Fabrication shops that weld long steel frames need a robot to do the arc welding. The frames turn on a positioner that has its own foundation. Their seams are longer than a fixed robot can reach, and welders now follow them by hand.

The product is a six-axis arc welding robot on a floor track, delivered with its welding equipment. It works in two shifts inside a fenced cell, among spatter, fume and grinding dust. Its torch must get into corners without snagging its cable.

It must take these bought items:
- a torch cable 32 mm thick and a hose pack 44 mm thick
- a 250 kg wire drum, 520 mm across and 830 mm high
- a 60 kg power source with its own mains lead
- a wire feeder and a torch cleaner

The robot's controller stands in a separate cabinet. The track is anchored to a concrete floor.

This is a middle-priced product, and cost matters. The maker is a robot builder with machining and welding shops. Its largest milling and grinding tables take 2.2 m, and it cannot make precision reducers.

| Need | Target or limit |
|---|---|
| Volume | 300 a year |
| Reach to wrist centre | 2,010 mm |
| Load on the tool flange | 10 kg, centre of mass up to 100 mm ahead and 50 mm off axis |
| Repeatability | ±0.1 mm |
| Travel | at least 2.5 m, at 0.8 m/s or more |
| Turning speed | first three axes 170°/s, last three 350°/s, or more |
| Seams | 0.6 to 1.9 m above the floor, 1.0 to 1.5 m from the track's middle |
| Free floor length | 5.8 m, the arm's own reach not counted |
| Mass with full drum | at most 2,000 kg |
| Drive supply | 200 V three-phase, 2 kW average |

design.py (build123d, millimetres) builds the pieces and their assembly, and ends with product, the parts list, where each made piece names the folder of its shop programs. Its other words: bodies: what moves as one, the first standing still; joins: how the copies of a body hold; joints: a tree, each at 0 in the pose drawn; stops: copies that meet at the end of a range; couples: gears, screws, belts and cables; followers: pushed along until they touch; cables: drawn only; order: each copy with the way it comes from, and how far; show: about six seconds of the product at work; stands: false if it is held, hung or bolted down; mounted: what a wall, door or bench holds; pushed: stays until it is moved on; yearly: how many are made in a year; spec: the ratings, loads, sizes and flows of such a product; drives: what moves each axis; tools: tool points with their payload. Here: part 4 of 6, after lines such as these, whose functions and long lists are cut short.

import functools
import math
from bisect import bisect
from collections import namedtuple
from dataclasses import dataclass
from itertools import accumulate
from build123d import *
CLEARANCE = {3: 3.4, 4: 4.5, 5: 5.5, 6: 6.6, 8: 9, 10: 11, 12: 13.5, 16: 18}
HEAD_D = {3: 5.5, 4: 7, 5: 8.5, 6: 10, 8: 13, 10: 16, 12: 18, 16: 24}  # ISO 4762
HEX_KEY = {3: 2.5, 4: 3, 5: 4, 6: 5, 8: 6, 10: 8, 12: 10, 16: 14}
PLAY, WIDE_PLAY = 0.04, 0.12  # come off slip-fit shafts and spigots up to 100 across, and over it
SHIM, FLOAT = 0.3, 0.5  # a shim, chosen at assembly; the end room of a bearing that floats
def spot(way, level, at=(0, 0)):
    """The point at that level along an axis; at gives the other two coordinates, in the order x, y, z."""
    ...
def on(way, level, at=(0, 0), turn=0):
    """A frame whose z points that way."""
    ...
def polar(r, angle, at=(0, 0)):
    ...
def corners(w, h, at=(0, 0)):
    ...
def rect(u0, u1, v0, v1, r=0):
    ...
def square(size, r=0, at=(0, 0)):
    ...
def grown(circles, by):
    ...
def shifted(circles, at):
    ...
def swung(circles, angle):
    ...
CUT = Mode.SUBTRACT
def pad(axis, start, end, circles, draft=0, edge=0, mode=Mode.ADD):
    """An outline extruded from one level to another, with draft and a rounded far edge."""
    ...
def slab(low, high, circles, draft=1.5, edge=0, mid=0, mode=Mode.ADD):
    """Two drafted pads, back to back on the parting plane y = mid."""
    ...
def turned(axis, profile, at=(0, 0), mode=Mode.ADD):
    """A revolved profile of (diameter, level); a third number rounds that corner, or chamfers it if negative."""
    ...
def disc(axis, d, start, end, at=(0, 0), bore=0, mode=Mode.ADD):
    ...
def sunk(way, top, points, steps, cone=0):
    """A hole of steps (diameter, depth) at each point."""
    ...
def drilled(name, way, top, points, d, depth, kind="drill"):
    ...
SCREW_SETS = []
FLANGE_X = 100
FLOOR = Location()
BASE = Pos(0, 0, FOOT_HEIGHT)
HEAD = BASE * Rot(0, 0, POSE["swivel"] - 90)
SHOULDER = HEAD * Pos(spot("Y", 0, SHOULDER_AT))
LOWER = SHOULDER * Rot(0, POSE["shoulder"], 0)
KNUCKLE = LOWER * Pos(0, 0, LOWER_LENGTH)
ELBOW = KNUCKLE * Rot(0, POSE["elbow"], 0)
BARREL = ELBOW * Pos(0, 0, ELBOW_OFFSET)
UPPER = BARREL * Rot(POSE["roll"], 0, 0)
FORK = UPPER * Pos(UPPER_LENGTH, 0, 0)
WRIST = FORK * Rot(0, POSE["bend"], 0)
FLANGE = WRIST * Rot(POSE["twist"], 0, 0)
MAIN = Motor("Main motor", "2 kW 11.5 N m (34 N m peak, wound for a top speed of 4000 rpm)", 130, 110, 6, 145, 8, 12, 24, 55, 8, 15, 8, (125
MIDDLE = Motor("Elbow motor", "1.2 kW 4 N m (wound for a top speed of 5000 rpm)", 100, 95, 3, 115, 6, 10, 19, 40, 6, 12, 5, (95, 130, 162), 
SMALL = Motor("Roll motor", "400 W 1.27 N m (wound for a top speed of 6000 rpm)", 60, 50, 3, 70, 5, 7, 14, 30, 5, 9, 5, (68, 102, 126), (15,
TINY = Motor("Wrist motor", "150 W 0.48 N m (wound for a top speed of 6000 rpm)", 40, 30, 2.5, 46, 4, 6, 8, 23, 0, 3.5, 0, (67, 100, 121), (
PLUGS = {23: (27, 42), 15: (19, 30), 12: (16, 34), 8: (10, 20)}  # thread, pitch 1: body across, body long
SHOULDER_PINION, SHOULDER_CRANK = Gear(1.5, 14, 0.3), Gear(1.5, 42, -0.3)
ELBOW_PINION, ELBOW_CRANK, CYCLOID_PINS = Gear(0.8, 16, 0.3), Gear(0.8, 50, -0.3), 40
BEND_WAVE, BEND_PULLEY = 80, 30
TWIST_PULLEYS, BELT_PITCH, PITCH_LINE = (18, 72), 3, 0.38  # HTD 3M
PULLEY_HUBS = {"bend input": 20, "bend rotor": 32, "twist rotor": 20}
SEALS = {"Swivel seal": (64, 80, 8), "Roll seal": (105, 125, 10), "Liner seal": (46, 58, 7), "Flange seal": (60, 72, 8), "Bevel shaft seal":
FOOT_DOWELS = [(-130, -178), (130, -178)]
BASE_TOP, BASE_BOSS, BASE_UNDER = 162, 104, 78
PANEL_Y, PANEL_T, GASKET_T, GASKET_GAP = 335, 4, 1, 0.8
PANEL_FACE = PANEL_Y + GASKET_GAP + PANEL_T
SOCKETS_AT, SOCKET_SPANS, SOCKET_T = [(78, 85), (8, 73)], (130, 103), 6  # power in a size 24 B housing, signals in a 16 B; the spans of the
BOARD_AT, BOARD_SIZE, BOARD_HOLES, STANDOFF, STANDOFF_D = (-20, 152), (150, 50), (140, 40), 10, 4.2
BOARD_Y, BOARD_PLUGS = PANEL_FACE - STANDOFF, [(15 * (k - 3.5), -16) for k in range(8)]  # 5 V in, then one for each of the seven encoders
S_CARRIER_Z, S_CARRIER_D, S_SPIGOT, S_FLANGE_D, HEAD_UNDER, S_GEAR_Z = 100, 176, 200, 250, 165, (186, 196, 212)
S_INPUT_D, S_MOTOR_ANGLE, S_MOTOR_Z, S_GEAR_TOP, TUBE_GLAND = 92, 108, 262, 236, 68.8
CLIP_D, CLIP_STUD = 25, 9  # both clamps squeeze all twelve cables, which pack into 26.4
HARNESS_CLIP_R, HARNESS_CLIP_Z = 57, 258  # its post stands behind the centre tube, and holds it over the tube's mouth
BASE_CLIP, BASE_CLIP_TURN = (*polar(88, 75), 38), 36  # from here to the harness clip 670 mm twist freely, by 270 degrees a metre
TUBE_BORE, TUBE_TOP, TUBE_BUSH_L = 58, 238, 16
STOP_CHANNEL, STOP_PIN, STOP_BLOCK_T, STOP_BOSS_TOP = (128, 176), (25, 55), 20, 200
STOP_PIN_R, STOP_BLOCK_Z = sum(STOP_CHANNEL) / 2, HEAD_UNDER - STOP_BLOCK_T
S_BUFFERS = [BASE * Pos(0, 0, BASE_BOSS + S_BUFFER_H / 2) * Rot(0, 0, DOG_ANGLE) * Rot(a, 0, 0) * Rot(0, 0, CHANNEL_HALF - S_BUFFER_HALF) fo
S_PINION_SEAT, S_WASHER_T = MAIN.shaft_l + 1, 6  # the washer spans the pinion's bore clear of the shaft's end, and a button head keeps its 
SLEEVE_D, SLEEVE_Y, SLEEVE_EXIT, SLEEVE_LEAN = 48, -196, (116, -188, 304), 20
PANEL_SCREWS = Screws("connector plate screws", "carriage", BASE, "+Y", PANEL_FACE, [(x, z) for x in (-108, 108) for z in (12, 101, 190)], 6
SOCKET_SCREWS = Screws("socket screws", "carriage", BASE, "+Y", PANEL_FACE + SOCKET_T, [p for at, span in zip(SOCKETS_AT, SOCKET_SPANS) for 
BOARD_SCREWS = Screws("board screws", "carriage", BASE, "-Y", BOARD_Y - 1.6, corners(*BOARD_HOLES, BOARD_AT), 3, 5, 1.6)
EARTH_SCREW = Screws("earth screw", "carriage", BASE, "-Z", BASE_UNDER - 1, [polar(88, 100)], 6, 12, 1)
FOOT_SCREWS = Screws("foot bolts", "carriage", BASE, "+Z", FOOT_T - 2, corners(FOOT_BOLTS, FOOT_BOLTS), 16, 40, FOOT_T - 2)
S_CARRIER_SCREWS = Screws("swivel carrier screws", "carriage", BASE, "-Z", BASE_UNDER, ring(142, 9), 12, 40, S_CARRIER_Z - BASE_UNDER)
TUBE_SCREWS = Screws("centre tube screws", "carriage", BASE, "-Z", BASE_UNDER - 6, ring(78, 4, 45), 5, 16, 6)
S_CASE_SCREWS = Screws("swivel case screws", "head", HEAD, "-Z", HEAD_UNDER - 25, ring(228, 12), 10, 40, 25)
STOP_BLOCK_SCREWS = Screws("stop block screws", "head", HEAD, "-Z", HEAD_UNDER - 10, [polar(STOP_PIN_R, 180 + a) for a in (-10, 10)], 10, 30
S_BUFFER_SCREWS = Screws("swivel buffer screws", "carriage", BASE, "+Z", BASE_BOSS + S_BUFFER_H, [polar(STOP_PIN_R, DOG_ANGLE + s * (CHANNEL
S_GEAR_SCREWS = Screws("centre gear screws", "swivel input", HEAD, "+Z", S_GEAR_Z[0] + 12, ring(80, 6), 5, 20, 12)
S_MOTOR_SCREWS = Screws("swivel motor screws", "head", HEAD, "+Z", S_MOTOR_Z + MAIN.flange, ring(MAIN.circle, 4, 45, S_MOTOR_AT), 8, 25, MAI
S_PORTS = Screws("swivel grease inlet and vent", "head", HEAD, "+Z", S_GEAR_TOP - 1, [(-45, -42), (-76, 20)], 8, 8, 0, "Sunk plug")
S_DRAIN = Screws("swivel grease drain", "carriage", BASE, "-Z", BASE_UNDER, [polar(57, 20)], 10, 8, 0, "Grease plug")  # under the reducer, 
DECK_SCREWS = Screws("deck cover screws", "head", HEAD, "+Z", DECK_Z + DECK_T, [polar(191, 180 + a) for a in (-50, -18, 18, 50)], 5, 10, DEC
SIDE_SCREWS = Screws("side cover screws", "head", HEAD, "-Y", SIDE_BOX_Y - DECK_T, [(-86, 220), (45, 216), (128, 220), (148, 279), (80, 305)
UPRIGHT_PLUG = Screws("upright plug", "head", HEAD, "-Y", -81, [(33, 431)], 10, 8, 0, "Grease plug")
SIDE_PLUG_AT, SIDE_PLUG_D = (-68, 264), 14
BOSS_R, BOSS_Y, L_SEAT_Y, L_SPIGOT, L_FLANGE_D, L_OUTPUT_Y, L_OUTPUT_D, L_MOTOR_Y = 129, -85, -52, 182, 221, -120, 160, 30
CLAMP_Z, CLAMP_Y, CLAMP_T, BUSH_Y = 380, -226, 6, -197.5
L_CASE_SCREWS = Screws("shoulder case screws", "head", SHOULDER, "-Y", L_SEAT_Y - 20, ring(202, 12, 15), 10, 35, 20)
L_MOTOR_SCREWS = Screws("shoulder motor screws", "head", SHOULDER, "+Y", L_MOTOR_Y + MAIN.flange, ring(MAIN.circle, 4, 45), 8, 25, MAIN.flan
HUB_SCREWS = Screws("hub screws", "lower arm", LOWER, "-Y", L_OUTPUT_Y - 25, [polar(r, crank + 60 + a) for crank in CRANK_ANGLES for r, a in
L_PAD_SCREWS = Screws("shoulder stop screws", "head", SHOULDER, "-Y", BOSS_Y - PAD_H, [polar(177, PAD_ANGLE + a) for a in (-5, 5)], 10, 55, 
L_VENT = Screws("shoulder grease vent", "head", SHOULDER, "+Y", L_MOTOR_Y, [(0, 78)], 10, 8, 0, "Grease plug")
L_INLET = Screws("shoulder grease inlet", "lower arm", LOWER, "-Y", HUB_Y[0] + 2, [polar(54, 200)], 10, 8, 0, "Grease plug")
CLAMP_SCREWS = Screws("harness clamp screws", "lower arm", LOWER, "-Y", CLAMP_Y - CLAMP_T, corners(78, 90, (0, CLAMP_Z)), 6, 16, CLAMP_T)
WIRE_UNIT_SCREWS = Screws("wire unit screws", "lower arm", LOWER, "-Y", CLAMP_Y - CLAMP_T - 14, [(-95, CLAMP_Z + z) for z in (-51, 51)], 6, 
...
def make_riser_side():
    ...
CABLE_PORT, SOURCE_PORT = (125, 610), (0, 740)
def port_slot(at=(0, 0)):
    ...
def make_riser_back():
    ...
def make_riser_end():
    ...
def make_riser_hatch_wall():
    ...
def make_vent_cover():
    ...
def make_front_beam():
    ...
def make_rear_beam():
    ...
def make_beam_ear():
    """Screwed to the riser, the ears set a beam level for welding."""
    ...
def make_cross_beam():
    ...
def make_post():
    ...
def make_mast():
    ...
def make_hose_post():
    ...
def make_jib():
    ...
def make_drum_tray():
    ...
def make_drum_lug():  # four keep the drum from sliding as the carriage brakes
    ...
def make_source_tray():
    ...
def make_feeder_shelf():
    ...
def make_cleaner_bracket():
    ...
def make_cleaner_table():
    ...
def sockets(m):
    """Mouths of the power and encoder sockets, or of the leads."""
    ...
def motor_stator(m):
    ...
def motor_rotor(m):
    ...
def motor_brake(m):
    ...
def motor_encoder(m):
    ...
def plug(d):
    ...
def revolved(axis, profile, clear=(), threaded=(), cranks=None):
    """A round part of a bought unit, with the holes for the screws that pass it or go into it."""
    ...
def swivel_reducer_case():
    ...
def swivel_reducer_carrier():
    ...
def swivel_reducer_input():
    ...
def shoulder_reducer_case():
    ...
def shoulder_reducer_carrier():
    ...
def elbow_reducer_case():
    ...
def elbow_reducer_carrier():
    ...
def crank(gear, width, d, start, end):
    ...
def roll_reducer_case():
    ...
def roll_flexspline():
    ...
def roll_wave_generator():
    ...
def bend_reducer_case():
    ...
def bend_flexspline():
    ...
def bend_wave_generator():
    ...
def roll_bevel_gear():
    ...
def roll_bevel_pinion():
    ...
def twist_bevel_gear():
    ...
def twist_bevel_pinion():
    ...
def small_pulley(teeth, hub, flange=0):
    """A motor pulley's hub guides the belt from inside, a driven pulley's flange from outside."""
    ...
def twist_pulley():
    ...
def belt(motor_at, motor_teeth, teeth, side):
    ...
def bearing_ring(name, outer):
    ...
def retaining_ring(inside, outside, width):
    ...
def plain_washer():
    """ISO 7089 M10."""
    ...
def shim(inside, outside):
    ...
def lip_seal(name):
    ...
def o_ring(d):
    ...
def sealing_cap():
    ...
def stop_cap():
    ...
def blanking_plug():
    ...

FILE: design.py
def grommet():
    return revolved("Z", [(26, -9), (GROMMET_D + 0.4, -9), (GROMMET_D + 0.4, 0), (48, 0), (48, 4, 2), (26, 4, 2)])


def cable_bush(inside, outside, length):
    return revolved("Z", [(inside, 0, 1), (outside, 0, -1), (outside, length, -1), (inside, length, 1)])


def port_grommet():
    with BuildPart() as edging:
        pad("X", -RISER_WALL, 0, grown(port_slot(), 0.3))
        for start in (0, -RISER_WALL - 2):
            pad("X", start, start + 2, grown(port_slot(), 4))
        pad("X", -RISER_WALL - 2, 2, grown(port_slot(), -2), mode=CUT)
    return edging.part


def pipe_clip(d, high):
    """A rubber-lined clip in two halves, on a post with an M6 stud."""
    with BuildPart() as clip:
        turned("Z", [(0, -CLIP_STUD), (6, -CLIP_STUD), (6, 0), (12, 0), (12, high), (0, high)])
        disc("X", d + 8, -10, 10, (0, high))
        pad("X", -8, 8, rect(-d / 2 - 11, d / 2 + 11, high - 3, high + 3, 1))
        disc("X", d, -10, 10, (0, high), mode=CUT)
    return clip.part


def outrigger_clip(d, high, reach):
    """The same clip lying level, on an arm that is screwed onto its post."""
    with BuildPart() as clip:
        turned("Z", [(0, -CLIP_STUD), (6, -CLIP_STUD), (6, 0), (12, 0), (12, high + 8), (0, high + 8)])
        disc("X", 10, 0, reach, (0, high))
        disc("Z", d + 8, high - 10, high + 10, (reach, 0))
        pad("Z", high - 8, high + 8, rect(reach - 3, reach + 3, -d / 2 - 11, d / 2 + 11, 1))
        disc("Z", d, high - 10, high + 10, (reach, 0), mode=CUT)
    return clip.part


def on_the_tube(n, angle):
    """The place and radius of the nth wrist lead, when the middle of the four lies on the guide tube at that angle."""
    d = WRIST_LEADS[n % 2]
    return *polar((GUIDE_TUBE_D + d) / 2, angle + (n - 1.5) * LEAD_PITCH), d / 2


def cable_tie():
    wrap = [(0, 0, GUIDE_TUBE_D / 2), *(on_the_tube(n, TIE_ANGLE) for n in (0, 2, 3))]
    with BuildPart() as tie:
        pad("X", -2.4, 2.4, grown(wrap, 1.2))
        pad("X", -4, 4, swung(rect(GUIDE_TUBE_D / 2 + 0.5, GUIDE_TUBE_D / 2 + 6, -3, 3), TIE_ANGLE + 55))  # its head
        pad("X", -2.4, 2.4, wrap, mode=CUT)
    return tie.part


def hose_saddle():
    """A trumpet in two halves toward the robot, and a quarter turn of trough down to the hanging loop."""
    inside, outside, high = HOSE_D + 4, HOSE_D + 12, HOSE_GUIDE_H
    with BuildPart() as saddle:
        with BuildSketch(Plane.YZ):
            with Locations((0, high)):
                Circle(outside / 2)
                Circle(inside / 2, mode=CUT)
                Rectangle(2 * outside, outside, align=(Align.CENTER, Align.MIN), mode=CUT)
        revolve(axis=Axis((0, 0, high - HOSE_BEND), (0, 1, 0)), revolution_arc=90)
        turned("X", [(inside, 0), (inside, -36, HOSE_BEND - inside / 2), (inside + 44, -68), (outside + 44, -67), (outside, -35, HOSE_BEND - outside / 2), (outside, 0)], (0, high))
        turned("Z", [(16.1, 10.1), (32, 10.1), (32, high - inside / 2 - 2), (0, high - inside / 2 - 2), (0, 36.1), (22.1, 36.1), (22.1, 29.9), (16.1, 29.9)])
    return saddle.part


def saddle_foot():
    return revolved("Z", [(0, -HOSE_STUD), (12, -HOSE_STUD), (12, 0), (28, 0), (28, 10), (16, 10), (16, 30), (22, 30), (22, 36), (0, 36)])


def cable_socket(d):
    across, length = PLUGS[d]
    return revolved("Z", [(d, 0), (across, 0), (across, 0.55 * length), (0.85 * across, 0.8 * length), (0.6 * across, length), (0, length), (0, 8), (d, 8)])


def twin_socket():
    with BuildPart() as block:
        pad("X", -TWIN_T / 2, TWIN_T / 2, rect(-68, -44, -17, 17, 2))
        pad("Y", TWIN_SEAT_Y, TWIN_SEAT_Y - TWIN_EAR_T, TWIN_EARS)
        TWIN_SCREWS[0].holes()
        for d, at in TWIN_MOUTHS.items():
            drilled("mouth", "-X", -TWIN_T / 2, [at], d, 8)
    return block.part


def earth_lug():
    with BuildPart() as lug:
        pad("Z", 0, 1, [(0, 0, 6), (16, 0, 3)])
        disc("X", 5.6, 10, 20, (0, 3))
        disc("Z", 6.4, 0, 1, mode=CUT)
    return lug.part


def dowel(d, length):
    """ISO 2338 m6."""
    return revolved("Z", [(0, 0), (d + 0.012, 0, -0.4), (d + 0.012, length, -0.4), (0, length)])


def standoff():
    return revolved("Z", [(0, 0), (STANDOFF_D, 0), (STANDOFF_D, STANDOFF), (3, STANDOFF), (3, STANDOFF / 2), (0, STANDOFF / 2)])


@functools.cache
def screw(head, d, length):
    """ISO 4762 cap screws, ISO 7380 button and cover screws, ISO 4026 set screws, and screw plugs."""
    key, high, crown = HEX_KEY[d], d, [(HEAD_D[d], 0), (HEAD_D[d], d, -0.09 * d)]
    if head in ("Button screw", "Cover screw"):
        across, key, high = {4: (7.6, 2.5, 2.2), 5: (9.5, 3, 2.75), 6: (10.5, 4, 3.3), 8: (14, 5, 4.4)}[d]
        crown = [(across, 0), (across, 0.15 * high), (0.85 * across, 0.55 * high), (0.5 * across, high)]
    elif head in ("Set screw", "Sunk plug"):
        key, high, crown = d / 2, 0, []
    elif head == "Grease plug":
        key, high, crown = 5, 4, [(15, 0), (15, 4, C)]
    with BuildPart() as part:
        turned("Z", [(0, -length), (d, -length, -min(0.12 * d, 0.6)), (d, 0), *crown, (0, high)])
        with BuildSketch(Plane.XY.offset(high)):
            RegularPolygon(key / 2, 6, major_radius=False)
        extrude(amount=-0.55 * (high or d), mode=CUT)
    return part.part


def screws(piece):
    return [s.frame * on(s.way, s.seat, p) * screw(s.head, s.size, s.length) for s in SCREW_SETS if s.piece == piece for p in s.points]


def base_socket(span):
    with BuildPart() as housing:
        pad("Z", 0, SOCKET_T, rect(-21.5, 21.5, -span / 2 - 5, span / 2 + 5, 4))
        pad("Z", 0, 28, rect(-21.5, 21.5, 5 - span / 2, span / 2 - 5, 4))
        pad("Z", 0, -14, grown(socket_cut(span), -0.5))
        drilled("screws", "-Z", 0, corners(32, span), CLEARANCE[4], SOCKET_T)
    return housing.part


def base_plug(span):
    with BuildPart() as hood:
        pad("Z", 28, 82, rect(-21.5, 21.5, 5 - span / 2, span / 2 - 5, 9), draft=2, edge=6)
        turned("Z", [(0, 82), (34, 82), (34, 94), (26, 102), (0, 102)])
    return hood.part


# ---------------------------------------------------------------- bought: track


def rail_section(play):
    half = [(RAIL_W / 2 + play - waist, z) for waist, z in ((1, -play), (0, 1), (0, 10), (4, 14), (4, 18), (0, 22), (0, RAIL_H + play))]
    return [(y, z, 0) for y, z in half] + [(-y, z, 0) for y, z in half[::-1]]


def long_bar(shape):
    with BuildPart() as bar:
        pad("X", -RAIL_LENGTH / 2, RAIL_LENGTH / 2, shape)
        sunk("+Z", RAIL_H, [(x, 0) for x in RAIL_HOLES], [(14, 0), (14, 12), (9, 12), (9, RAIL_H)])
    return bar.part


def runner_block():
    with BuildPart() as block:
        pad("X", -55, 55, rect(-BLOCK_W / 2, BLOCK_W / 2, 7.5, BLOCK_H, 1))
        pad("X", -55, 55, rail_section(0.03), mode=CUT)
        drilled("screws", "+Z", BLOCK_H, corners(50, 50), 8, BLOCK_THREAD)
    return block.part


def track_pinion():
    return revolved("Z", [(30, -14), (TRACK_PINION_D - 0.4, -14), (TRACK_PINION_D - 0.4, -43), (70, -43), (70, -32), (30, -32)], [TRACK_PINION_SCREWS])


def track_drive():
    with BuildPart() as drive:
        pad("Z", 0, 12, square(130, 10))
        turned("Z", [(0, -10), (110, -10), (110, 0), (120, 0), (120, 110), (100, 110), (100, 320, 8), (0, 320)])
        turned("Z", [(0, -10), (64.1, -10), (64.1, 0), (80.1, 0), (80.1, 60), (0, 60)], mode=CUT)
        pad("Z", 110, 282, square(124, 50))
        pad("X", 56, 90, rect(-25, 25, 235, 275, 4))  # its sockets, behind the hatch
        TRACK_DRIVE_SCREWS.holes()
    return drive.part


def track_drive_output():
    return revolved("Z", [(0, -18), (30 - PLAY, -18), (30 - PLAY, -14), (64, -14), (64, 0.1), (80, 0.1), (80, 59.9), (0, 59.9)], (), [TRACK_PINION_SCREWS])


def rack_wiper():
    """Its felt wipes and oils the teeth ahead of the pinion."""
    with BuildPart() as wiper:
        pad("Z", -DRIVE_PLATE_T, WIPER_SCREWS.seat, rect(-12, 12, 10, TRACK_PINION_D / 2 - 0.2, 2))
        drilled("screws", "-Z", WIPER_SCREWS.seat, [(0, y) for x, y in WIPER_SCREWS.points if x > 0], CLEARANCE[4], WIPER_H)
    return wiper.part


def chain_end():
    """The end link, with the comb to which each line is tied."""
    (wide, high), (room, _) = CHAIN_OUTSIDE, CHAIN_INSIDE
    with BuildPart() as link:
        pad("X", 0, CHAIN_END_L, rect(-wide / 2, wide / 2, 0, CHAIN_FOOT + high))
        pad("X", 0, CHAIN_END_L, rect(-room / 2, room / 2, CHAIN_FOOT, 2 * high), mode=CUT)
        pad("X", CHAIN_END_L - 14, CHAIN_END_L, rect(-room / 2, room / 2, 0, 21))
        CHAIN_SCREWS["bed"].holes()
    return link.part


def buffer():
    return revolved("Z", [(0, -20), (10, -20), (10, 0), (BUFFER_L, 0), (BUFFER_L, BUFFER_L, 6), (0, BUFFER_L)])

# ---------------------------------------------------------------- bought: welding equipment

WIRE_UNIT = LOWER * Pos(0, CLAMP_Y - CLAMP_T, CLAMP_Z)
WIRE_UNIT_SHAPE, WIRE_UNIT_CORE = [(-104, -82, 8), (6, -192, 8), (-83, 0, 200), (6, 192, 8), (-104, 82, 8)], [(-130, 0, 180)]
HOSE_MOUTH, WIRE_MOUTH, TORCH_MOUTH = (Pos(x, -47, z) * Rot(0, a, 0) for x, z, a in ((-92, -120, -135), (-30, -182, -135), (-38, 174, -36)))


def quick_coupling(length):
    """A wire conduit's end: socket, sliding sleeve, nipple and nut."""
    steps = [(16, 0), (16, 0.3), (22, 0.3), (22, 0.55), (18, 0.55), (18, 0.75), (13, 0.75), (13, 0.85), (17, 0.85), (17, 1)]
    return revolved("Z", [(0, 0), *((d, share * length) for d, share in steps), (0, length)])


@functools.cache
def wire_unit_frame():
    """End plates on their tie bars: hose and wire come in below, the torch cable leaves above."""
    with BuildPart() as frame:
        for s in (1, -1):
            pad("Y", 0, -98, [(x, s * z, 0) for x, z in ((-106, 84), (2, 192), (12, 209), (3, 218), (-122, 93))][::s])
        pad("Y", 0, -98, WIRE_UNIT_SHAPE, mode=CUT)
        pad("Y", -70, -84, rect(-55, -35, -155, 155))
        disc("Z", 8, -205, 205, (-2, -60))
        pad("Y", -80, -95, rect(-60, -28, -51, 51, 4), edge=2)  # display
        for z in (-112, 112):  # hinges
            pad("Y", -80, -101, rect(-66, -24, z - 18, z + 18, 4), edge=2)
            disc("Z", 8, z - 15, z + 15, (-45, -100))
            for at in corners(26, 20, (-45, z)):  # heads of their screws
                pad("Y", -101, -103, [(*at, 3.5)], edge=1)
        with Locations(TORCH_MOUTH * Pos(0, 0, 32)):
            Box(62, 58, 70)
        with Locations(TORCH_MOUTH * Pos(0, 0, 130)):
            Cone(22, 19, 130)
        for y, z in ((-29, 44), (-21, 120), (-20, 160)):  # sunk screws of the torch cable's plug
            with Locations(TORCH_MOUTH * on("-Y", y, (0, z))):
                Cylinder(5, 8, mode=CUT)
        with Locations(HOSE_MOUTH * Pos(0, 0, 14)):
            Cylinder(28, 30)
        add(quick_coupling(100).moved(WIRE_MOUTH * Pos(0, 0, -1)))
    return frame.part


def wire_unit_case():
    with BuildPart() as case:
        pad("Y", 0, -94, WIRE_UNIT_SHAPE, edge=5)
        pad("Y", 0, -94, WIRE_UNIT_CORE, mode=Mode.INTERSECT)
        pad("Y", 0, -30, WIRE_UNIT_SHAPE)
        pad("Y", -94, -88, [(-300, -62, 6), (14, -58, 10), (-120, 0, 154), (14, 58, 10), (-300, 62, 6)], mode=CUT)
        pad("Y", 0, -8, rect(-52, 52, -60, 60, 6), mode=CUT)
        sunk("-Y", -94, WIRE_UNIT_SCREWS.about((0, -CLAMP_Z)), [(15, 0), (15, 80), (6.6, 80), (6.6, 94)])
        add(wire_unit_frame(), mode=CUT)
    return case.part


def wire_unit_lid():
    with BuildPart() as lid:
        pad("Y", -30, -98, WIRE_UNIT_SHAPE, edge=7)
        pad("Y", -30, -98, WIRE_UNIT_CORE, mode=CUT)
        pad("Y", -30, -80, rect(108, 126, -42, 42, 4), edge=3)  # catch
        pad("Y", -76, -80, rect(119, 123, -22, 22, 1), mode=CUT)
        for angle in range(-40, 41, 10):  # ribs
            pad("Y", -97, -99, shifted(swung(rect(140, 188, -1, 1), angle), WIRE_UNIT_SHAPE[2]))
        add(wire_unit_frame(), mode=CUT)
    return lid.part


def collision_sensor():
    x = ADAPTER_X
    with BuildPart() as sensor:
        turned("X", [(34, x), (80, x, -1), (80, x + 14), (76, x + 16), (80, x + 18), (80, TORCH_SCREWS.seat, -1), (60, TORCH_SCREWS.seat), (60, x + 50, 4), (50, x + 58), (50, x + 96), (0, x + 96), (0, x + 20), (34, x + 20)])
        TORCH_SCREWS.holes()
    return sensor.part


def torch_drive():
    with BuildPart() as drive:
        slab(-25, 25, [(ADAPTER_X + 106, -16, 10), (292, -12, 10), (292, 14, 10), (272, 36, 14), (252, 36, 14), (ADAPTER_X + 106, 16, 10)], draft=0, edge=7)
    return drive.part


NECK_BEND = 22
NECK_PATH = [(302, 0, 0), (335, 0, 0), (420, 0, -27), tuple(spot("Y", 0, polar(50, NECK_BEND, (420, -27))))]


def torch_neck():
    with BuildPart() as neck:
        with BuildLine():
            FilletPolyline(*NECK_PATH, radius=60)
        with BuildSketch(Plane.YZ.offset(NECK_PATH[0][0])):
            Circle(11)
        sweep()
    return neck.part


def gas_nozzle():
    """With its contact tip and the wire's end."""
    return revolved("Z", [(0, 0), (26, 0), (26, 38), (19, 56), (16, 56), (22, 36), (22, 14), (8, 14), (8, 50), (1.2, 55), (1.2, 67), (0, 67)])


def drum_body():
    return revolved("Z", [(0, 20), (DRUM_D, 20), (DRUM_D, DRUM_H - 20), (DRUM_D - 10, DRUM_H - 20), (DRUM_D - 10, 30), (0, 30)])


def drum_wire():
    return revolved("Z", [(380, 30), (DRUM_D - 10, 30), (DRUM_D - 10, 640), (380, 640)])


def drum_rim(handle=False):
    with BuildPart() as rim:
        turned("Z", [(DRUM_D - 30, 0), (DRUM_D + 12, 0, 5), (DRUM_D + 12, 16, 3), (DRUM_D + 4, 22), (DRUM_D + 8, 40, 3), (DRUM_D + 2, 46), (DRUM_D, 46), (DRUM_D, 20), (DRUM_D - 30, 20)])
        if handle:
            loop = [(-26, 66, 14), (26, 66, 14), (0, 150, 36)]
            pad("X", DRUM_D / 2, DRUM_D / 2 + 7, loop)
            pad("X", DRUM_D / 2, DRUM_D / 2 + 7, grown(loop, -7), mode=CUT)
            pad("X", DRUM_D / 2 + 0.5, DRUM_D / 2 + 3, rect(-24, 24, 36, 116, 4))
            for at in corners(30, 30, (0, 90)):  # rivets
                pad("X", DRUM_D / 2 + 3, DRUM_D / 2 + 5, [(*at, 4)], edge=1)
            pad("Z", 3, 15, swung(rect(DRUM_D / 2 + 2, DRUM_D / 2 + 18, -45, 45, 4), 94))  # lever of the clamping ring
    return rim.part


def drum_hood():
    outlet = [(20, 315), (20, 325), (36, 325, 3), (36, 342), (30, 345), (36, 348), (36, 368, 3), (22, 368), (22, 385)]
    with BuildPart() as hatch:
        turned("Z", [(438, 3), (445, 3), (165, 315), (158, 315)])
        pad("X", 0, DRUM_D, [(-112, 56, 20), (112, 56, 20), (52, 262, 20), (-52, 262, 20)], mode=Mode.INTERSECT)
    with BuildPart() as hood:
        turned("Z", [(DRUM_D, 0), (DRUM_D, 3), (440, 3), (160, 315, 30), *outlet, (12, 385), (12, 312), (156, 312, 27), (436, 0)])
        add(hatch.part.moved(Rot(0, 0, -40)))
    return hood.part


def drum_strap():
    wrap = [(0, 0, DRUM_D / 2), *((x - DRUM_AT[0], y, 2 * POST[2]) for x, y in (corners(38, 38, (POST_X, -BEAM_Y))[k] for k in (3, 0, 1)))]
    with BuildPart() as strap:
        pad("Z", 0, 25, grown(wrap, 1.5))
        pad("Z", -3, 28, swung(rect(DRUM_D / 2, DRUM_D / 2 + 10, -20, 20, 3), -85))  # buckle
        pad("Z", -555, 20, swung(rect(DRUM_D / 2 + 0.5, DRUM_D / 2 + 2, -12.5, 12.5), -79))  # its tail
        pad("Z", 0, 25, wrap, mode=CUT)
    return strap.part


def power_source_case():
    with BuildPart() as case:
        pad("Z", 0, 640, rect(-352, 316, -150, 150, 14))
        drilled("screws", "-Z", 0, SOURCE_SCREWS.points, 8, SOURCE_SCREWS.depth)
        with BuildSketch(Plane(on("-Y", -150, (130, 125)))):
            with GridLocations(0, 18, 1, 10):
                Rectangle(300, 7)
        extrude(amount=-4, mode=CUT)
        for z in (240, 590):  # seams over the cooler and under the lid
            pad("Y", -150, -147, rect(-352, 316, z - 2, z + 2), mode=CUT)
    return case.part


def power_source_frame():
    with BuildPart() as frame:
        slab(-152, 152, [(316, 0, 0), (356, 0, 0), (326, 630, 30), (285, 690, 30), (215, 690, 30), (140, 700, -30), (-337, 655, 15), (316, 640, 0)], draft=0)
        pad("X", 356, 348, rect(-115, 115, 440, 610, 12), mode=CUT)  # control panel
    return frame.part


SPOOL, FEEDER_OUTLET, FEEDER_SPOUT, BOTTLE_AT = Pos(-300, 0, 190) * Rot(70, 0, 0), (-70, 200), 70, (98, 58)


@functools.cache
def reel_feeder_frame():
    with BuildPart() as cover:
        turned("Z", [(0, -60), (330, -60, 20), (336, 18), (344, 18), (344, 32), (336, 32), (326, 115, 14), (284, 116), (278, 112), (0, 122)])
    with BuildPart() as frame:
        pad("Z", 0, 30, rect(-115, 125, -135, 145, 8))
        pad("X", 113, 125, [(-127, 38, 8), (137, 38, 8), (95, 150, 50), (-87, 200, 40)])
        pad("X", 113, -170, rect(-10, 40, 100, 160, 6))  # arm of the spool holder
        pad("X", -112, -120, rect(-25, 55, 85, 175, 8))
        add([cover.part.moved(SPOOL), quick_coupling(FEEDER_SPOUT).moved(on("+X", 125, FEEDER_OUTLET))])
        turned("X", [(0, 125), (50, 125), (50, 131, -2), (36, 131), (36, 128), (0, 128)], (-10, 165))  # socket
        pad("X", 125, 123, rect(-135, 145, 29, 32), mode=CUT)  # seam over the foot
        drilled("screws", "-Z", 0, FEEDER_SCREWS.points, 8, FEEDER_SCREWS.depth)
    return frame.part


def reel_feeder_case(window=False):
    """The case, or the window over its rolls."""
    shape = [(-60, 70, 40), (100, 70, 40), (90, 140, 45), (-70, 215, 42), (-70, 150, 85)]
    with BuildPart() as pane:
        pad("X", 82, -82, shape)
        pad("X", 90, -90, grown(shape, -3))  # its edges lie under the case's cheeks
        pad("X", 90, -90, grown(shape, -5), mode=CUT)
        pad("X", 90, -90, rect(-200, -80, 80, 300), mode=Mode.INTERSECT)
    if window:
        return pane.part
    with BuildPart() as case:
        pad("X", 113, -112, shape, edge=20)
        add([reel_feeder_frame(), pane.part], mode=CUT)
    return case.part


@functools.cache
def cleaner_works():
    """Nozzle clamp, wire cutter, bottle guard, gauge and chip bin, on one column."""
    with BuildPart() as works:
        pad("Z", 272, 278, rect(57, 141, 0, 260, 4))
        pad("X", 138, 141, rect(55, 145, 26, 276, 4))
        pad("Z", 278, 332, rect(57, 112, 85, 140, 4), edge=2)
        pad("Z", 278, 340, rect(57, 138, 165, 255, 4), edge=3)
        disc("Y", 34, -5, 85, (85, 303))
        pad("Z", 335, 366, rect(-10, 48, 135, 193, 6))
        pad("Z", 366, 372, rect(-7, 45, 138, 190, 4))  # waist of the gauge
        pad("Z", 372, 440, rect(-10, 48, 135, 193, 6), edge=4)
        pad("X", -35, 48, [(70, 0, 0), (115, -75, 45), (135, -45, 75), (222, -40, 0), (150, 0, 0)])
        pad("Z", -20, 335, rect(0, 40, 140, 190))
        pad("Z", 280, 320, rect(0, 70, 170, 190))
        disc("Z", 14, 272, 278, BOTTLE_AT, mode=CUT)
    return works.part


def cleaner_case():
    with BuildPart() as case:
        pad("Z", 0, 335, rect(-57, 57, -25, 260, 4))
        pad("Z", 185, 335, rect(-57, 50, 255, 310, 4))
        for at in corners(94, 300, (0, 168)):  # heads of the cover's screws
            pad("Y", -25, -28, [(*at, 4.5)], edge=2)
        for at in ((-15, 135), (0, 152), (0, 18)):  # and of those in its side
            pad("X", 57, 59.5, [(*at, 4)], edge=1.5)
        for at in ((-8, 65), (4, 268)):  # air fittings
            turned("X", [(0, 57), (16, 57), (16, 65), (11, 65), (11, 78, -1), (0, 78)], at)
        for y in (0, 24):  # throttle screws
            pad("Z", 335, 345, [(-10, y, 5)], edge=2)
        drilled("screws", "-Z", 0, CLEANER_SCREWS.points, 8, CLEANER_SCREWS.depth)
        add(cleaner_works(), mode=CUT)
    return case.part


def air_valve():
    with BuildPart() as valve:
        pad("Y", VALVE_SCREWS.joint, VALVE_SCREWS.seat, rect(-15, 15, 4, 72, 3), edge=2)
        drilled("exhaust", "+X", 15, [(44, 42)], 12, 6)
        VALVE_SCREWS.holes()
    return valve.part


def cleaner_bottle():
    return revolved("Z", [(0, 30), (74, 30, 8), (74, 205, 15), (38, 222), (44, 222), (44, 244, 2), (14, 244), (14, 278), (0, 278)])


# ---------------------------------------------------------------- assembly

DRUM = Pos(*DRUM_AT, BEAM_TOP + TRAY_T)
EARTH_LUGS = [s.frame * on(s.way, s.joint, s.points[0], turn) for s, turn in ((EARTH_SCREW, -90), (CARRIAGE_EARTH, -90), *((s, 0) for s in BED_EARTHS))]
COUPLING = ELBOW * Pos(COUPLING_AT)
TWIN_PLUGS = {d: [s.frame * on("-X", -TWIN_T / 2, at) for s in TWIN_SCREWS] for d, at in TWIN_MOUTHS.items()}

if __name__ == "__main__":
    one_girder = make_girder()
    one_sleeper = make_sleeper()
    one_sole_plate = make_sole_plate()
    one_sleeper_cap = make_sleeper_cap()
    one_joint_plate = make_joint_plate()
    one_rail_seat = make_rail_seat()
    one_rail = long_bar(rail_section(0))
    one_end_stop = make_end_stop()
    one_buffer = buffer()
    one_striker_plate = make_striker_plate()
    one_chain_trough = make_chain_trough()
    one_guard = make_guard()
    one_skirt = make_skirt()
    one_chain_end = chain_end()
    one_rack_wiper = rack_wiper()
    one_washer = plain_washer()
    one_beam_ear = make_beam_ear()
    one_runner_block = runner_block()
    one_port_grommet = port_grommet()
    one_earth_lug = earth_lug()
    one_cross_beam = make_cross_beam()
    one_drum_lug = make_drum_lug()
    one_cleaner_bracket = make_cleaner_bracket()
    one_foot_dowel = dowel(12, 24)
    one_tube_bush = cable_bush(TUBE_BORE - 6, TUBE_BORE + 0.4, TUBE_BUSH_L)
    one_swivel_buffer = make_swivel_buffer()
    one_standoff = standoff()
    one_main_motor_stator = motor_stator(MAIN)
    one_main_motor_rotor = motor_rotor(MAIN)
    one_main_motor_brake = motor_brake(MAIN)
    one_main_motor_encoder = motor_encoder(MAIN)
    one_shoulder_reducer_crank = crank(SHOULDER_CRANK, 12, 20, 0, 67)
    one_elbow_reducer_crank = crank(ELBOW_CRANK, 8, 14, -38, 0)
    one_arm_dowel = dowel(6, 16)
    one_lead_bush = cable_bush(sum(WRIST_LEADS) - 1, LEAD_HOLE_D + 0.7, 16)
    one_rear_load_plate = make_rear_load_plate()
    one_front_load_plate = make_front_load_plate()
    one_arm_cover = make_arm_cover()
    one_prong_gasket = make_prong_gasket()
    one_wrist_motor_plate = make_wrist_motor_plate()
    one_wrist_motor_stator = motor_stator(TINY)
    one_wrist_motor_rotor = motor_rotor(TINY)
    one_wrist_motor_brake = motor_brake(TINY)
    one_wrist_motor_encoder = motor_encoder(TINY)
    one_pinion_shim = shim(6, 12)
    one_small_bearing_outer = bearing_ring("6900", True)
    one_small_bearing_inner = bearing_ring("6900", False)
    one_liner_seal = lip_seal("Liner seal")
    one_tool_dowel = dowel(4, 10)
    one_twin_socket = twin_socket()
    one_wrist_power_plug = plug(12)
    one_power_plug = plug(23)
    one_encoder_plug = plug(12)
    one_small_plug = plug(8)
    assembly = Compound(children=[
        *[at * Pos(-MODULE_L, 0, GIRDER_Z + GIRDER[1] / 2) * one_girder for at in GIRDER_ENDS],  # Girder
        *[at * Pos(0, -SLEEPER_LENGTH / 2, SOLE_T + SLEEPER[1] / 2) * Rot(0, 0, 90) * one_sleeper for at in SLEEPER_ENDS[::2]],  # Sleeper
        *[s.frame * one_sole_plate for s in LEVELLING_SCREWS],  # Sole plate
        *[at * one_sleeper_cap for at in SLEEPER_ENDS],  # Sleeper cap
        *[at * one_joint_plate for at in GIRDER_ENDS],  # Joint plate
        *[at * Pos(0, 0, RAIL_Z) * one_rail_seat for at in GIRDER_ENDS],  # Rail seat
        *[Pos(TRACK_MID, y, RAIL_Z) * one_rail for y in (-RAIL_Y, RAIL_Y)],  # Rail
        Pos(TRACK_MID, RACK_Y, RAIL_Z) * long_bar(rect(-RAIL_W / 2, RAIL_W / 2, 0, RAIL_H, 1)),  # Rack-1
        *[at * one_end_stop for at in STOPS],  # End stop
        *[at * on("+X", STOP_T / 2, (y, BUFFER_Z)) * one_buffer for at in STOPS for y in BUFFERS_Y],  # Buffer
        *[Pos(TRACK_MID + x, 0, 0) * one_chain_trough for x in (0, MODULE_L)],  # Chain trough
        *[at * one_chain_end for at in CHAIN_ENDS.values()],  # Chain end
        *[at * one_guard for at in GUARD_SIDES],  # Guard
        *[at * one_skirt for at in GUARD_SIDES],  # Skirt
        *[Pos(*at, RAIL_Z) * one_runner_block for at in BLOCKS_AT],  # Runner block
        FLOOR * make_carriage_plate(),  # Carriage plate-1
        *[Pos(x, 0, 0) * Rot(0, 0, a) * one_striker_plate for x in STRIKERS_X for a in (180, 0)],  # Striker plate
        TRACK_DRIVE * make_drive_plate(),  # Drive plate-1
        *[TRACK_DRIVE * on("-Z", -DRIVE_PLATE_T, p) * one_washer for p in DRIVE_PLATE_SCREWS.points],  # Washer
        TRACK_DRIVE * make_jack_block(),  # Jack block-1
        TRACK_DRIVE * make_pinion_guard(),  # Pinion guard-1
        *[TRACK_DRIVE * Pos(x, 0, 0) * one_rack_wiper for x, _ in WIPER_SCREWS.points[:2]],  # Rack wiper
        TRACK_DRIVE * track_drive(),  # Track drive-1
        TRACK_DRIVE * track_drive_output(),  # Track drive output-1
        TRACK_DRIVE * track_pinion(),  # Track pinion-1
        FLOOR * make_riser_foot(),  # Riser foot-1
        Rot(0, 0, -90) * make_riser_side(),  # Riser side-1
        Rot(0, 0, 90) * make_riser_back(),  # Riser back-1
        Rot(0, 0, 180) * make_riser_end(),  # Riser end-1
        FLOOR * make_riser_hatch_wall(),  # Riser hatch wall-1
        BASE * make_riser_top(),  # Riser top-1
        *[Rot(0, 0, a) * Pos(RISER / 2, *at) * one_port_grommet for a, at in ((90, CABLE_PORT), (180, SOURCE_PORT))],  # Port grommet
        *[at * one_earth_lug for at in EARTH_LUGS],  # Earth lug
        FLOOR * make_vent_cover(),  # Vent cover-1
        *[at * one_beam_ear for at in EARS],  # Beam ear
        Pos(FRONT_BEAM_X[0], -BEAM_Y, BEAM_TOP - BEAM[1] / 2) * make_front_beam(),  # Front beam-1
        Pos(REAR_BEAM_X[0], BEAM_Y, BEAM_TOP - BEAM[1] / 2) * make_rear_beam(),  # Rear beam-1
        *[Pos(DRUM_AT[0] + x, y, BEAM_TOP - POST[1] / 2) * Rot(0, 0, 90) * one_cross_beam for y in (-RISER / 2, RISER / 2 + BEAM[0]) for x in (-170, 170)],  # Cross beam
        Pos(POST_X, -BEAM_Y, BEAM_TOP) * make_post(),  # Post-1
        Pos(MAST_X, BEAM_Y, BEAM_TOP) * make_mast(),  # Mast-1
        Pos(JIB_X[0], BEAM_Y, MAST_TOP + POST[1] / 2) * make_jib(),  # Jib-1
        Pos(HOSE_GUIDE_AT[0], 0, 0) * make_hose_post(),  # Hose post-1
        HOSE_GUIDE * saddle_foot(),  # Hose clip foot-1
        HOSE_GUIDE * hose_saddle(),  # Hose clip-1
        DRUM * make_drum_tray(),  # Drum tray-1
        *[DRUM * Rot(0, 0, 90 * k) * one_drum_lug for k in range(4)],  # Drum lug
        SOURCE_SCREWS.frame * make_source_tray(),  # Source tray-1
        Pos(FEEDER_AT) * make_feeder_shelf(),  # Feeder shelf-1
        *[Pos(0, BEAM_Y + y, 0) * one_cleaner_bracket for y in (-13, 13)],  # Cleaner bracket
        Pos(CLEANER_AT) * make_cleaner_table(),  # Cleaner table-1
        BASE * make_base(),  # Base-1
        *[BASE * Pos(*p, -12) * one_foot_dowel for p in FOOT_DOWELS],  # Foot dowel
        *[at * on("+X", -12, (y, JOINT_DOWEL_Z)) * one_foot_dowel for at in GIRDER_ENDS[:2] for y in (-JOINT_Y, JOINT_Y)],  # Foot dowel
        BASE * make_stop_dog(),  # Stop dog-1
        *[at * one_swivel_buffer for at in S_BUFFERS],  # Swivel buffer
        HEAD * make_stop_block(),  # Stop block-1
        HEAD * Pos(-STOP_PIN_R, 0, STOP_BLOCK_Z) * dowel(*STOP_PIN),  # Stop pin-1
        BASE * make_centre_tube(),  # Centre tube-1
        BASE * on("+Z", S_CARRIER_Z - 2) * o_ring(TUBE_GLAND),  # Tube O-ring-1
        *[BASE * on("+Z", z) * one_tube_bush for z in (TUBE_SCREWS.seat - 2, TUBE_TOP + 2 - TUBE_BUSH_L)],  # Tube bush
        BASE * on("-Z", BASE_UNDER, BASE_CLIP, BASE_CLIP_TURN) * pipe_clip(CLIP_D, BASE_UNDER - BASE_CLIP[2]),  # Base clip-1
        LOWER * on("+Z", CLAMP_Z - 15, (0, BUSH_Y)) * cable_bush(SLEEVE_D - 1, 59.5, 30),  # Harness bush-1
        BASE * make_connector_gasket(),  # Connector gasket-1
        BASE * make_connector_plate(),  # Connector plate-1
        *[BASE * on("-Y", PANEL_FACE, p) * one_standoff for p in BOARD_SCREWS.points],  # Standoff
        BASE * on("-Y", BOARD_Y, BOARD_AT) * make_battery_board(),  # Battery board-1
        BASE * on("+Y", PANEL_FACE, SOCKETS_AT[0]) * base_socket(SOCKET_SPANS[0]),  # Base power socket-1
        BASE * on("+Y", PANEL_FACE, SOCKETS_AT[0]) * base_plug(SOCKET_SPANS[0]),  # Base power plug-1
        BASE * on("+Y", PANEL_FACE, SOCKETS_AT[1]) * base_socket(SOCKET_SPANS[1]),  # Base socket-1
        BASE * on("+Y", PANEL_FACE, SOCKETS_AT[1]) * base_plug(SOCKET_SPANS[1]),  # Base plug-1
        BASE * swivel_reducer_carrier(),  # Swivel reducer carrier-1
        HEAD * swivel_reducer_case(),  # Swivel reducer case-1
        HEAD * swivel_reducer_input(),  # Swivel reducer input-1
        HEAD * on("+Z", 172) * o_ring(S_SPIGOT),  # Swivel O-ring-1
        HEAD * make_centre_gear(),  # Centre gear-1
        HEAD * make_turning_head(),  # Turning head-1
        HEAD * on("+Z", 220) * lip_seal("Swivel seal"),  # Swivel seal-1
        S_MOTOR * one_main_motor_stator,  # Main motor stator-1
        L_MOTOR * one_main_motor_stator,  # Main motor stator-2
        S_ROTOR * one_main_motor_rotor,  # Main motor rotor-1
        L_ROTOR * one_main_motor_rotor,  # Main motor rotor-2
        S_MOTOR * one_main_motor_brake,  # Main motor brake-1
        L_MOTOR * one_main_motor_brake,  # Main motor brake-2
        S_MOTOR * one_main_motor_encoder,  # Main motor encoder-1
        L_MOTOR * one_main_motor_encoder,  # Main motor encoder-2
        S_ROTOR * make_swivel_pinion(),  # Swivel pinion-1
        S_ROTOR * Pos(0, 0, S_PINION_SEAT) * make_pinion_washer(),  # Pinion washer-1
        HEAD * Pos(-HARNESS_CLIP_R, 0, S_GEAR_TOP) * outrigger_clip(CLIP_D, HARNESS_CLIP_Z - S_GEAR_TOP, HARNESS_CLIP_R),  # Harness clip-1
        HEAD * make_deck_cover(),  # Deck cover-1
        HEAD * make_harness_hood(),  # Harness hood-1
        HEAD * make_side_cover(),  # Side cover-1
        HEAD * on("-Y", SIDE_SCREWS.seat, SIDE_PLUG_AT) * blanking_plug(),  # Blanking plug-1
        SHOULDER * shoulder_reducer_case(),  # Shoulder reducer case-1
        LOWER * shoulder_reducer_carrier(),  # Shoulder reducer carrier-1
        L_CRANKS[0] * one_shoulder_reducer_crank,  # Shoulder reducer crank-1
        L_CRANKS[1] * one_shoulder_reducer_crank,  # Shoulder reducer crank-2
        L_CRANKS[2] * one_shoulder_reducer_crank,  # Shoulder reducer crank-3
        SHOULDER * on("+Y", -46) * o_ring(L_SPIGOT),  # Shoulder O-ring-1
        L_ROTOR * make_shoulder_pinion(),  # Shoulder pinion-1
        SHOULDER * make_stop_pad(),  # Stop pad-1
        ELBOW * on("-Y", U_STOP_Y, U_STOP_AT) * stop_cap(),  # Stop cap-1
        LOWER * make_lower_arm(),  # Lower arm-1
        LOWER * make_wire_unit_plate(),  # Wire unit plate-1
        KNUCKLE * elbow_reducer_case(),  # Elbow reducer case-1
        ELBOW * elbow_reducer_carrier(),  # Elbow reducer carrier-1
        U_CRANKS[0] * one_elbow_reducer_crank,  # Elbow reducer crank-1
        U_CRANKS[1] * one_elbow_reducer_crank,  # Elbow reducer crank-2
        U_CRANKS[2] * one_elbow_reducer_crank,  # Elbow reducer crank-3
        KNUCKLE * on("+Y", -80) * o_ring(U_SPIGOT),  # Elbow O-ring-1
        ELBOW * make_elbow_housing(),  # Elbow housing-1
        ELBOW * make_elbow_clamp_ring(),  # Elbow clamp ring-1
        ELBOW * on("-Y", COUPLING_SEAT, COUPLING_CLIP, 90) * pipe_clip(PLUGS[COUPLING_D][0], COUPLING_SEAT - COUPLING_AT[1]),  # Coupling clip-1
        COUPLING * cable_socket(COUPLING_D),  # Coupling socket-1
        COUPLING * on("-Z", 0) * plug(COUPLING_D),  # Coupling plug-1
        ELBOW * make_elbow_cover(),  # Elbow cover-1
        ELBOW * on("+Y", GROMMET_Y, GROMMET_AT) * grommet(),  # Grommet-1
        U_MOTOR * motor_stator(MIDDLE),  # Elbow motor stator-1
        U_ROTOR * motor_rotor(MIDDLE),  # Elbow motor rotor-1
        U_MOTOR * motor_brake(MIDDLE),  # Elbow motor brake-1
        U_MOTOR * motor_encoder(MIDDLE),  # Elbow motor encoder-1
        U_ROTOR * make_elbow_pinion(),  # Elbow pinion-1
        BARREL * roll_reducer_case(),  # Roll reducer case-1
        UPPER * roll_flexspline(),  # Roll flexspline-1
        BARREL * roll_wave_generator(),  # Roll wave generator-1
        BARREL * on("+X", R_MOTOR_X) * roll_bevel_gear(),  # Roll bevel gear-1
        R_ROTOR * on("-Z", -R_PLATE_Y) * roll_bevel_pinion(),  # Roll bevel pinion-1
        BARREL * make_roll_gear_case(),  # Roll gear case-1
        BARREL * make_roll_motor_plate(),  # Roll motor plate-1

        R_MOTOR * motor_stator(SMALL),  # Roll motor stator-1
        R_ROTOR * motor_rotor(SMALL),  # Roll motor rotor-1
        R_MOTOR * motor_brake(SMALL),  # Roll motor brake-1
        R_MOTOR * motor_encoder(SMALL),  # Roll motor encoder-1
        BARREL * on("-X", R_CASE_X + SEALS["Liner seal"][2]) * one_liner_seal,  # Liner seal-1
        WRIST * on("-X", REAR_SEAL_X + SEALS["Liner seal"][2]) * one_liner_seal,  # Liner seal-2
        BARREL * on("+X", BARREL_X[1] - SEALS["Roll seal"][2]) * lip_seal("Roll seal"),  # Roll seal-1
        BARREL * on("+X", R_BEARING_X) * bearing_ring("6820", True),  # Roll bearing outer-1
        BARREL * on("+X", R_BEARING_X) * bearing_ring("6820", False),  # Roll bearing inner-1
        UPPER * make_roll_shaft(),  # Roll shaft-1
        UPPER * make_liner(),  # Liner-1
        *[UPPER * on("+X", ARM_X[0] - 12, at) * one_lead_bush for at in LEAD_HOLES],  # Lead bush
        UPPER * make_upper_arm(),  # Upper arm-1
        *[UPPER * Pos(ARM_SEATS_X[0] + LOAD_PLATE_T / 2, 0, 0) * Rot(a, b, 0) * one_rear_load_plate for a in (0, 180) for b in (0, 180)],  # Rear load plate
        *[UPPER * Rot(a, 0, 0) * one_front_load_plate for a in (0, 180)],  # Front load plate
        UPPER * Pos(GUIDE_TUBE_X, 0, 0) * make_guide_tube(),  # Guide tube-1
        FORK * on("-X", GUIDE_SEAT_X) * cable_bush(GUIDE_TUBE_D - 0.4, GUIDE_SEAT_D + 0.7, GUIDE_BUSH_L),  # Guide tube bush-1
        UPPER * Pos(TIE_X, 0, 0) * cable_tie(),  # Cable tie-1
        *[UPPER * on("+X", x - 8, ARM_DOWEL[0]) * one_arm_dowel for x in ARM_X],  # Arm dowel
        ELBOW * on("+Y", U_OUTPUT_Y - 8, U_DOWEL[0]) * one_arm_dowel,  # Arm dowel-3
        *[s.frame * one_twin_socket for s in TWIN_SCREWS],  # Twin socket
        *[UPPER * Rot(a, 0, 0) * one_arm_cover for a in (0, 180)],  # Arm cover
        UPPER * on("+X", ARM_X[1] - 5) * make_centring_ring(),  # Centring ring-1
        FORK * make_fork(),  # Fork-1
        *[FORK * Pos(0, y, 0) * one_prong_gasket for y in (FORK_SIDE, -FORK_SIDE - GASKET_T)],  # Prong gasket
        FORK * make_left_prong_cover(),  # Left prong cover-1
        FORK * make_right_prong_cover(),  # Right prong cover-1
        *[at * one_wrist_motor_plate for at in MOTOR_SEATS.values()],  # Wrist motor plate
        *[at * one_wrist_motor_stator for at in MOTOR_SEATS.values()],  # Wrist motor stator
        MOTOR_SEATS["+Y"] * one_wrist_motor_rotor,  # Wrist motor rotor-1
        MOTOR_SEATS["-Y"] * one_wrist_motor_rotor,  # Wrist motor rotor-2
        *[at * one_wrist_motor_brake for at in MOTOR_SEATS.values()],  # Wrist motor brake
        *[at * one_wrist_motor_encoder for at in MOTOR_SEATS.values()],  # Wrist motor encoder
        PULLEY_SCREWS["bend input"].frame * small_pulley(BEND_PULLEY, PULLEY_HUBS["bend input"], flange=32),  # Bend pulley-1
        PULLEY_SCREWS["bend rotor"].frame * small_pulley(BEND_PULLEY, PULLEY_HUBS["bend rotor"]),  # Bend motor pulley-1
        FORK * belt(B_MOTOR_AT, BEND_PULLEY, BEND_PULLEY, 1),  # Bend belt-1
        FORK * bend_reducer_case(),  # Bend reducer case-1
        WRIST * bend_flexspline(),  # Bend flexspline-1
        WRIST * make_bend_clamp_ring(),  # Bend clamp ring-1
        B_INPUT * bend_wave_generator(),  # Bend wave generator-1
        PULLEY_SCREWS["twist rotor"].frame * small_pulley(TWIST_PULLEYS[0], PULLEY_HUBS["twist rotor"]),  # Twist motor pulley-1
        FORK * belt(T_MOTOR_AT, *TWIST_PULLEYS, -1),  # Twist belt-1
        T_INPUT * twist_pulley(),  # Twist pulley-1
        T_INPUT * make_bevel_shaft(),  # Bevel shaft-1
        T_INPUT * Pos(0, 0, -T_SHAFT_AT[0]) * twist_bevel_pinion(),  # Twist bevel pinion-1
        R_ROTOR * Pos(0, 0, SMALL.shaft_l) * one_pinion_shim,  # Pinion shim-1
        T_INPUT * Pos(0, 0, BEVEL_SHOULDER - SHIM) * one_pinion_shim,  # Pinion shim-2
        T_SHAFT * Pos(0, 0, T_SHAFT_BEARINGS[0] - SHIM) * shim(8, 10),  # Gear shim-1
        FLANGE * on("-X", FLANGE_RING_X) * shim(FLANGE_D, FLANGE_RING[1]),  # Flange shim-1
        FLANGE * on("+X", FLANGE_RING_X) * retaining_ring(*FLANGE_RING),  # Flange ring-1
        FORK * on("-Y", 0) * make_trunnion(),  # Trunnion-1
        FORK * on("-Y", -BEVEL_SEAL_Z) * lip_seal("Bevel shaft seal"),  # Bevel shaft seal-1
        T_INPUT * Pos(0, 0, TRUNNION_BEARINGS[0]) * bearing_ring("6000", True),  # Bevel shaft bearing outer-1
        T_INPUT * Pos(0, 0, TRUNNION_BEARINGS[0]) * bearing_ring("6000", False),  # Bevel shaft bearing inner-1
        *[at * Pos(0, 0, z) * one_small_bearing_outer for at, z in ((T_INPUT, TRUNNION_BEARINGS[1]), (T_SHAFT, T_SHAFT_BEARINGS[1]))],  # Small bearing outer
        *[at * Pos(0, 0, z) * one_small_bearing_inner for at, z in ((T_INPUT, TRUNNION_BEARINGS[1]), (T_SHAFT, T_SHAFT_BEARINGS[1]))],  # Small bearing inner
        WRIST * on("+Y", -CHEEK_Y[1]) * bearing_ring("6808", True),  # Trunnion bearing outer-1
        WRIST * on("+Y", -CHEEK_Y[1]) * bearing_ring("6808", False),  # Trunnion bearing inner-1
        WRIST * make_wrist_body(),  # Wrist body-1
        WRIST * make_wrist_cap(),  # Wrist cap-1
        WRIST * on("-Y", END_CAP_Y) * sealing_cap(),  # Sealing cap-1
        T_SHAFT * twist_bevel_gear(),  # Twist bevel gear-1
        T_SHAFT * make_twist_shaft(),  # Twist shaft-1
        T_SHAFT * Pos(0, 0, T_SHAFT_BEARINGS[0]) * bearing_ring("608", True),  # Twist shaft bearing outer-1
        T_SHAFT * Pos(0, 0, T_SHAFT_BEARINGS[0]) * bearing_ring("608", False),  # Twist shaft bearing inner-1
        T_SHAFT * make_bearing_spacer(),  # Bearing spacer-1
        WRIST * on("+X", WRIST_FACE) * bearing_ring("RA6008", True),  # Flange bearing outer-1
        WRIST * on("+X", WRIST_FACE) * bearing_ring("RA6008", False),  # Flange bearing inner-1
        WRIST * on("+X", WRIST_CAP_X - 8) * lip_seal("Flange seal"),  # Flange seal-1
        FLANGE * make_tool_flange(),  # Tool flange-1
        FLANGE * on("+X", FLANGE_X - 5, TOOL_DOWEL[0]) * one_tool_dowel,  # Tool dowel-1
        WRIST * on("+X", WRIST_FACE - 5, CAP_DOWEL[0]) * one_tool_dowel,  # Tool dowel-2
        FLANGE * make_torch_adapter(),  # Torch adapter-1
        *[at * sockets(MAIN)[0] * one_power_plug for at in (S_MOTOR, L_MOTOR)],  # Power plug
        U_MOTOR * sockets(MIDDLE)[0] * one_power_plug,  # Power plug-3
        *[at * sockets(MAIN)[1] * one_encoder_plug for at in (S_MOTOR, L_MOTOR)],  # Encoder plug
        U_MOTOR * sockets(MIDDLE)[1] * one_encoder_plug,  # Encoder plug-3
        R_MOTOR * sockets(SMALL)[0] * plug(SMALL.plugs[0]),  # Roll power plug-1
        *[at * one_wrist_power_plug for at in TWIN_PLUGS[12]],  # Wrist power plug
        *[at * one_small_plug for at in (R_MOTOR * sockets(SMALL)[1], *TWIN_PLUGS[8])],  # Small plug
        FLANGE * collision_sensor(),  # Collision sensor-1
        FLANGE * torch_drive(),  # Torch drive-1
        FLANGE * torch_neck(),  # Torch neck-1
        FLANGE * Pos(NECK_PATH[-1]) * Rot(0, 90 - NECK_BEND, 0) * gas_nozzle(),  # Gas nozzle-1
        WIRE_UNIT * wire_unit_case(),  # Wire unit case-1
        WIRE_UNIT * wire_unit_lid(),  # Wire unit lid-1
        WIRE_UNIT * wire_unit_frame(),  # Wire unit frame-1
        DRUM * drum_body(),  # Drum-1
        DRUM * drum_wire(),  # Drum wire-1
        DRUM * drum_rim(),  # Drum rim-1
        DRUM * on("-Z", DRUM_H, turn=52) * drum_rim(handle=True),  # Drum top rim-1
        DRUM * Pos(0, 0, DRUM_H) * drum_hood(),  # Drum hood-1
        DRUM * Pos(0, 0, 610) * drum_strap(),  # Drum strap-1
        SOURCE_SCREWS.frame * power_source_case(),  # Power source case-1
        SOURCE_SCREWS.frame * power_source_frame(),  # Power source frame-1
        Pos(FEEDER_AT) * reel_feeder_frame(),  # Reel feeder frame-1
        Pos(FEEDER_AT) * reel_feeder_case(),  # Reel feeder case-1
        Pos(FEEDER_AT) * reel_feeder_case(window=True),  # Reel feeder window-1
        Pos(CLEANER_AT) * cleaner_case(),  # Cleaner case-1
        Pos(CLEANER_AT) * cleaner_works(),  # Cleaner works-1
        Pos(CLEANER_AT) * Pos(*BOTTLE_AT) * cleaner_bottle(),  # Cleaner bottle-1
        VALVE_SCREWS.frame * air_valve(),  # Air valve-1
        *screws("Button screw M6x12"),  # Button screw M6x12
        *screws("Button screw M6x16"),  # Button screw M6x16
        *screws("Button screw M6x45"),  # Button screw M6x45
        *screws("Button screw M8x20, thread lock"),  # Button screw M8x20, thread lock
        *screws("Cover screw M4x10"),  # Cover screw M4x10
        *screws("Cover screw M5x10"),  # Cover screw M5x10
        *screws("Grease plug M10x8"),  # Grease plug M10x8
        *screws("Hub screw M10x40"),  # Hub screw M10x40
        *screws("Hub screw M10x55"),  # Hub screw M10x55
        *screws("Screw M3x5"),  # Screw M3x5
        *screws("Screw M3x8"),  # Screw M3x8
        *screws("Screw M3x10"),  # Screw M3x10
        *screws("Screw M3x12"),  # Screw M3x12
        *screws("Screw M4x10"),  # Screw M4x10
        *screws("Screw M4x12"),  # Screw M4x12
        *screws("Screw M4x16"),  # Screw M4x16
        *screws("Screw M4x20"),  # Screw M4x20
        *screws("Screw M4x40"),  # Screw M4x40
        *screws("Screw M5x8"),  # Screw M5x8
        *screws("Screw M5x16"),  # Screw M5x16
        *screws("Screw M5x20"),  # Screw M5x20
        *screws("Screw M5x70"),  # Screw M5x70
        *screws("Screw M6x12"),  # Screw M6x12
        *screws("Screw M6x16"),  # Screw M6x16
        *screws("Screw M6x20"),  # Screw M6x20
        *screws("Screw M6x25"),  # Screw M6x25
        *screws("Screw M6x70"),  # Screw M6x70
        *screws("Screw M8x20"),  # Screw M8x20
        *screws("Screw M8x25"),  # Screw M8x25
        *screws("Screw M8x30"),  # Screw M8x30
        *screws("Screw M8x35"),  # Screw M8x35
        *screws("Screw M8x50"),  # Screw M8x50
        *screws("Screw M8x90"),  # Screw M8x90
        *screws("Screw M10x20"),  # Screw M10x20
        *screws("Screw M10x30"),  # Screw M10x30
        *screws("Screw M10x35"),  # Screw M10x35
        *screws("Screw M10x40"),  # Screw M10x40
        *screws("Screw M12x35"),  # Screw M12x35
        *screws("Screw M12x40"),  # Screw M12x40
        *screws("Screw M12x70"),  # Screw M12x70
        *screws("Screw M16x40"),  # Screw M16x40
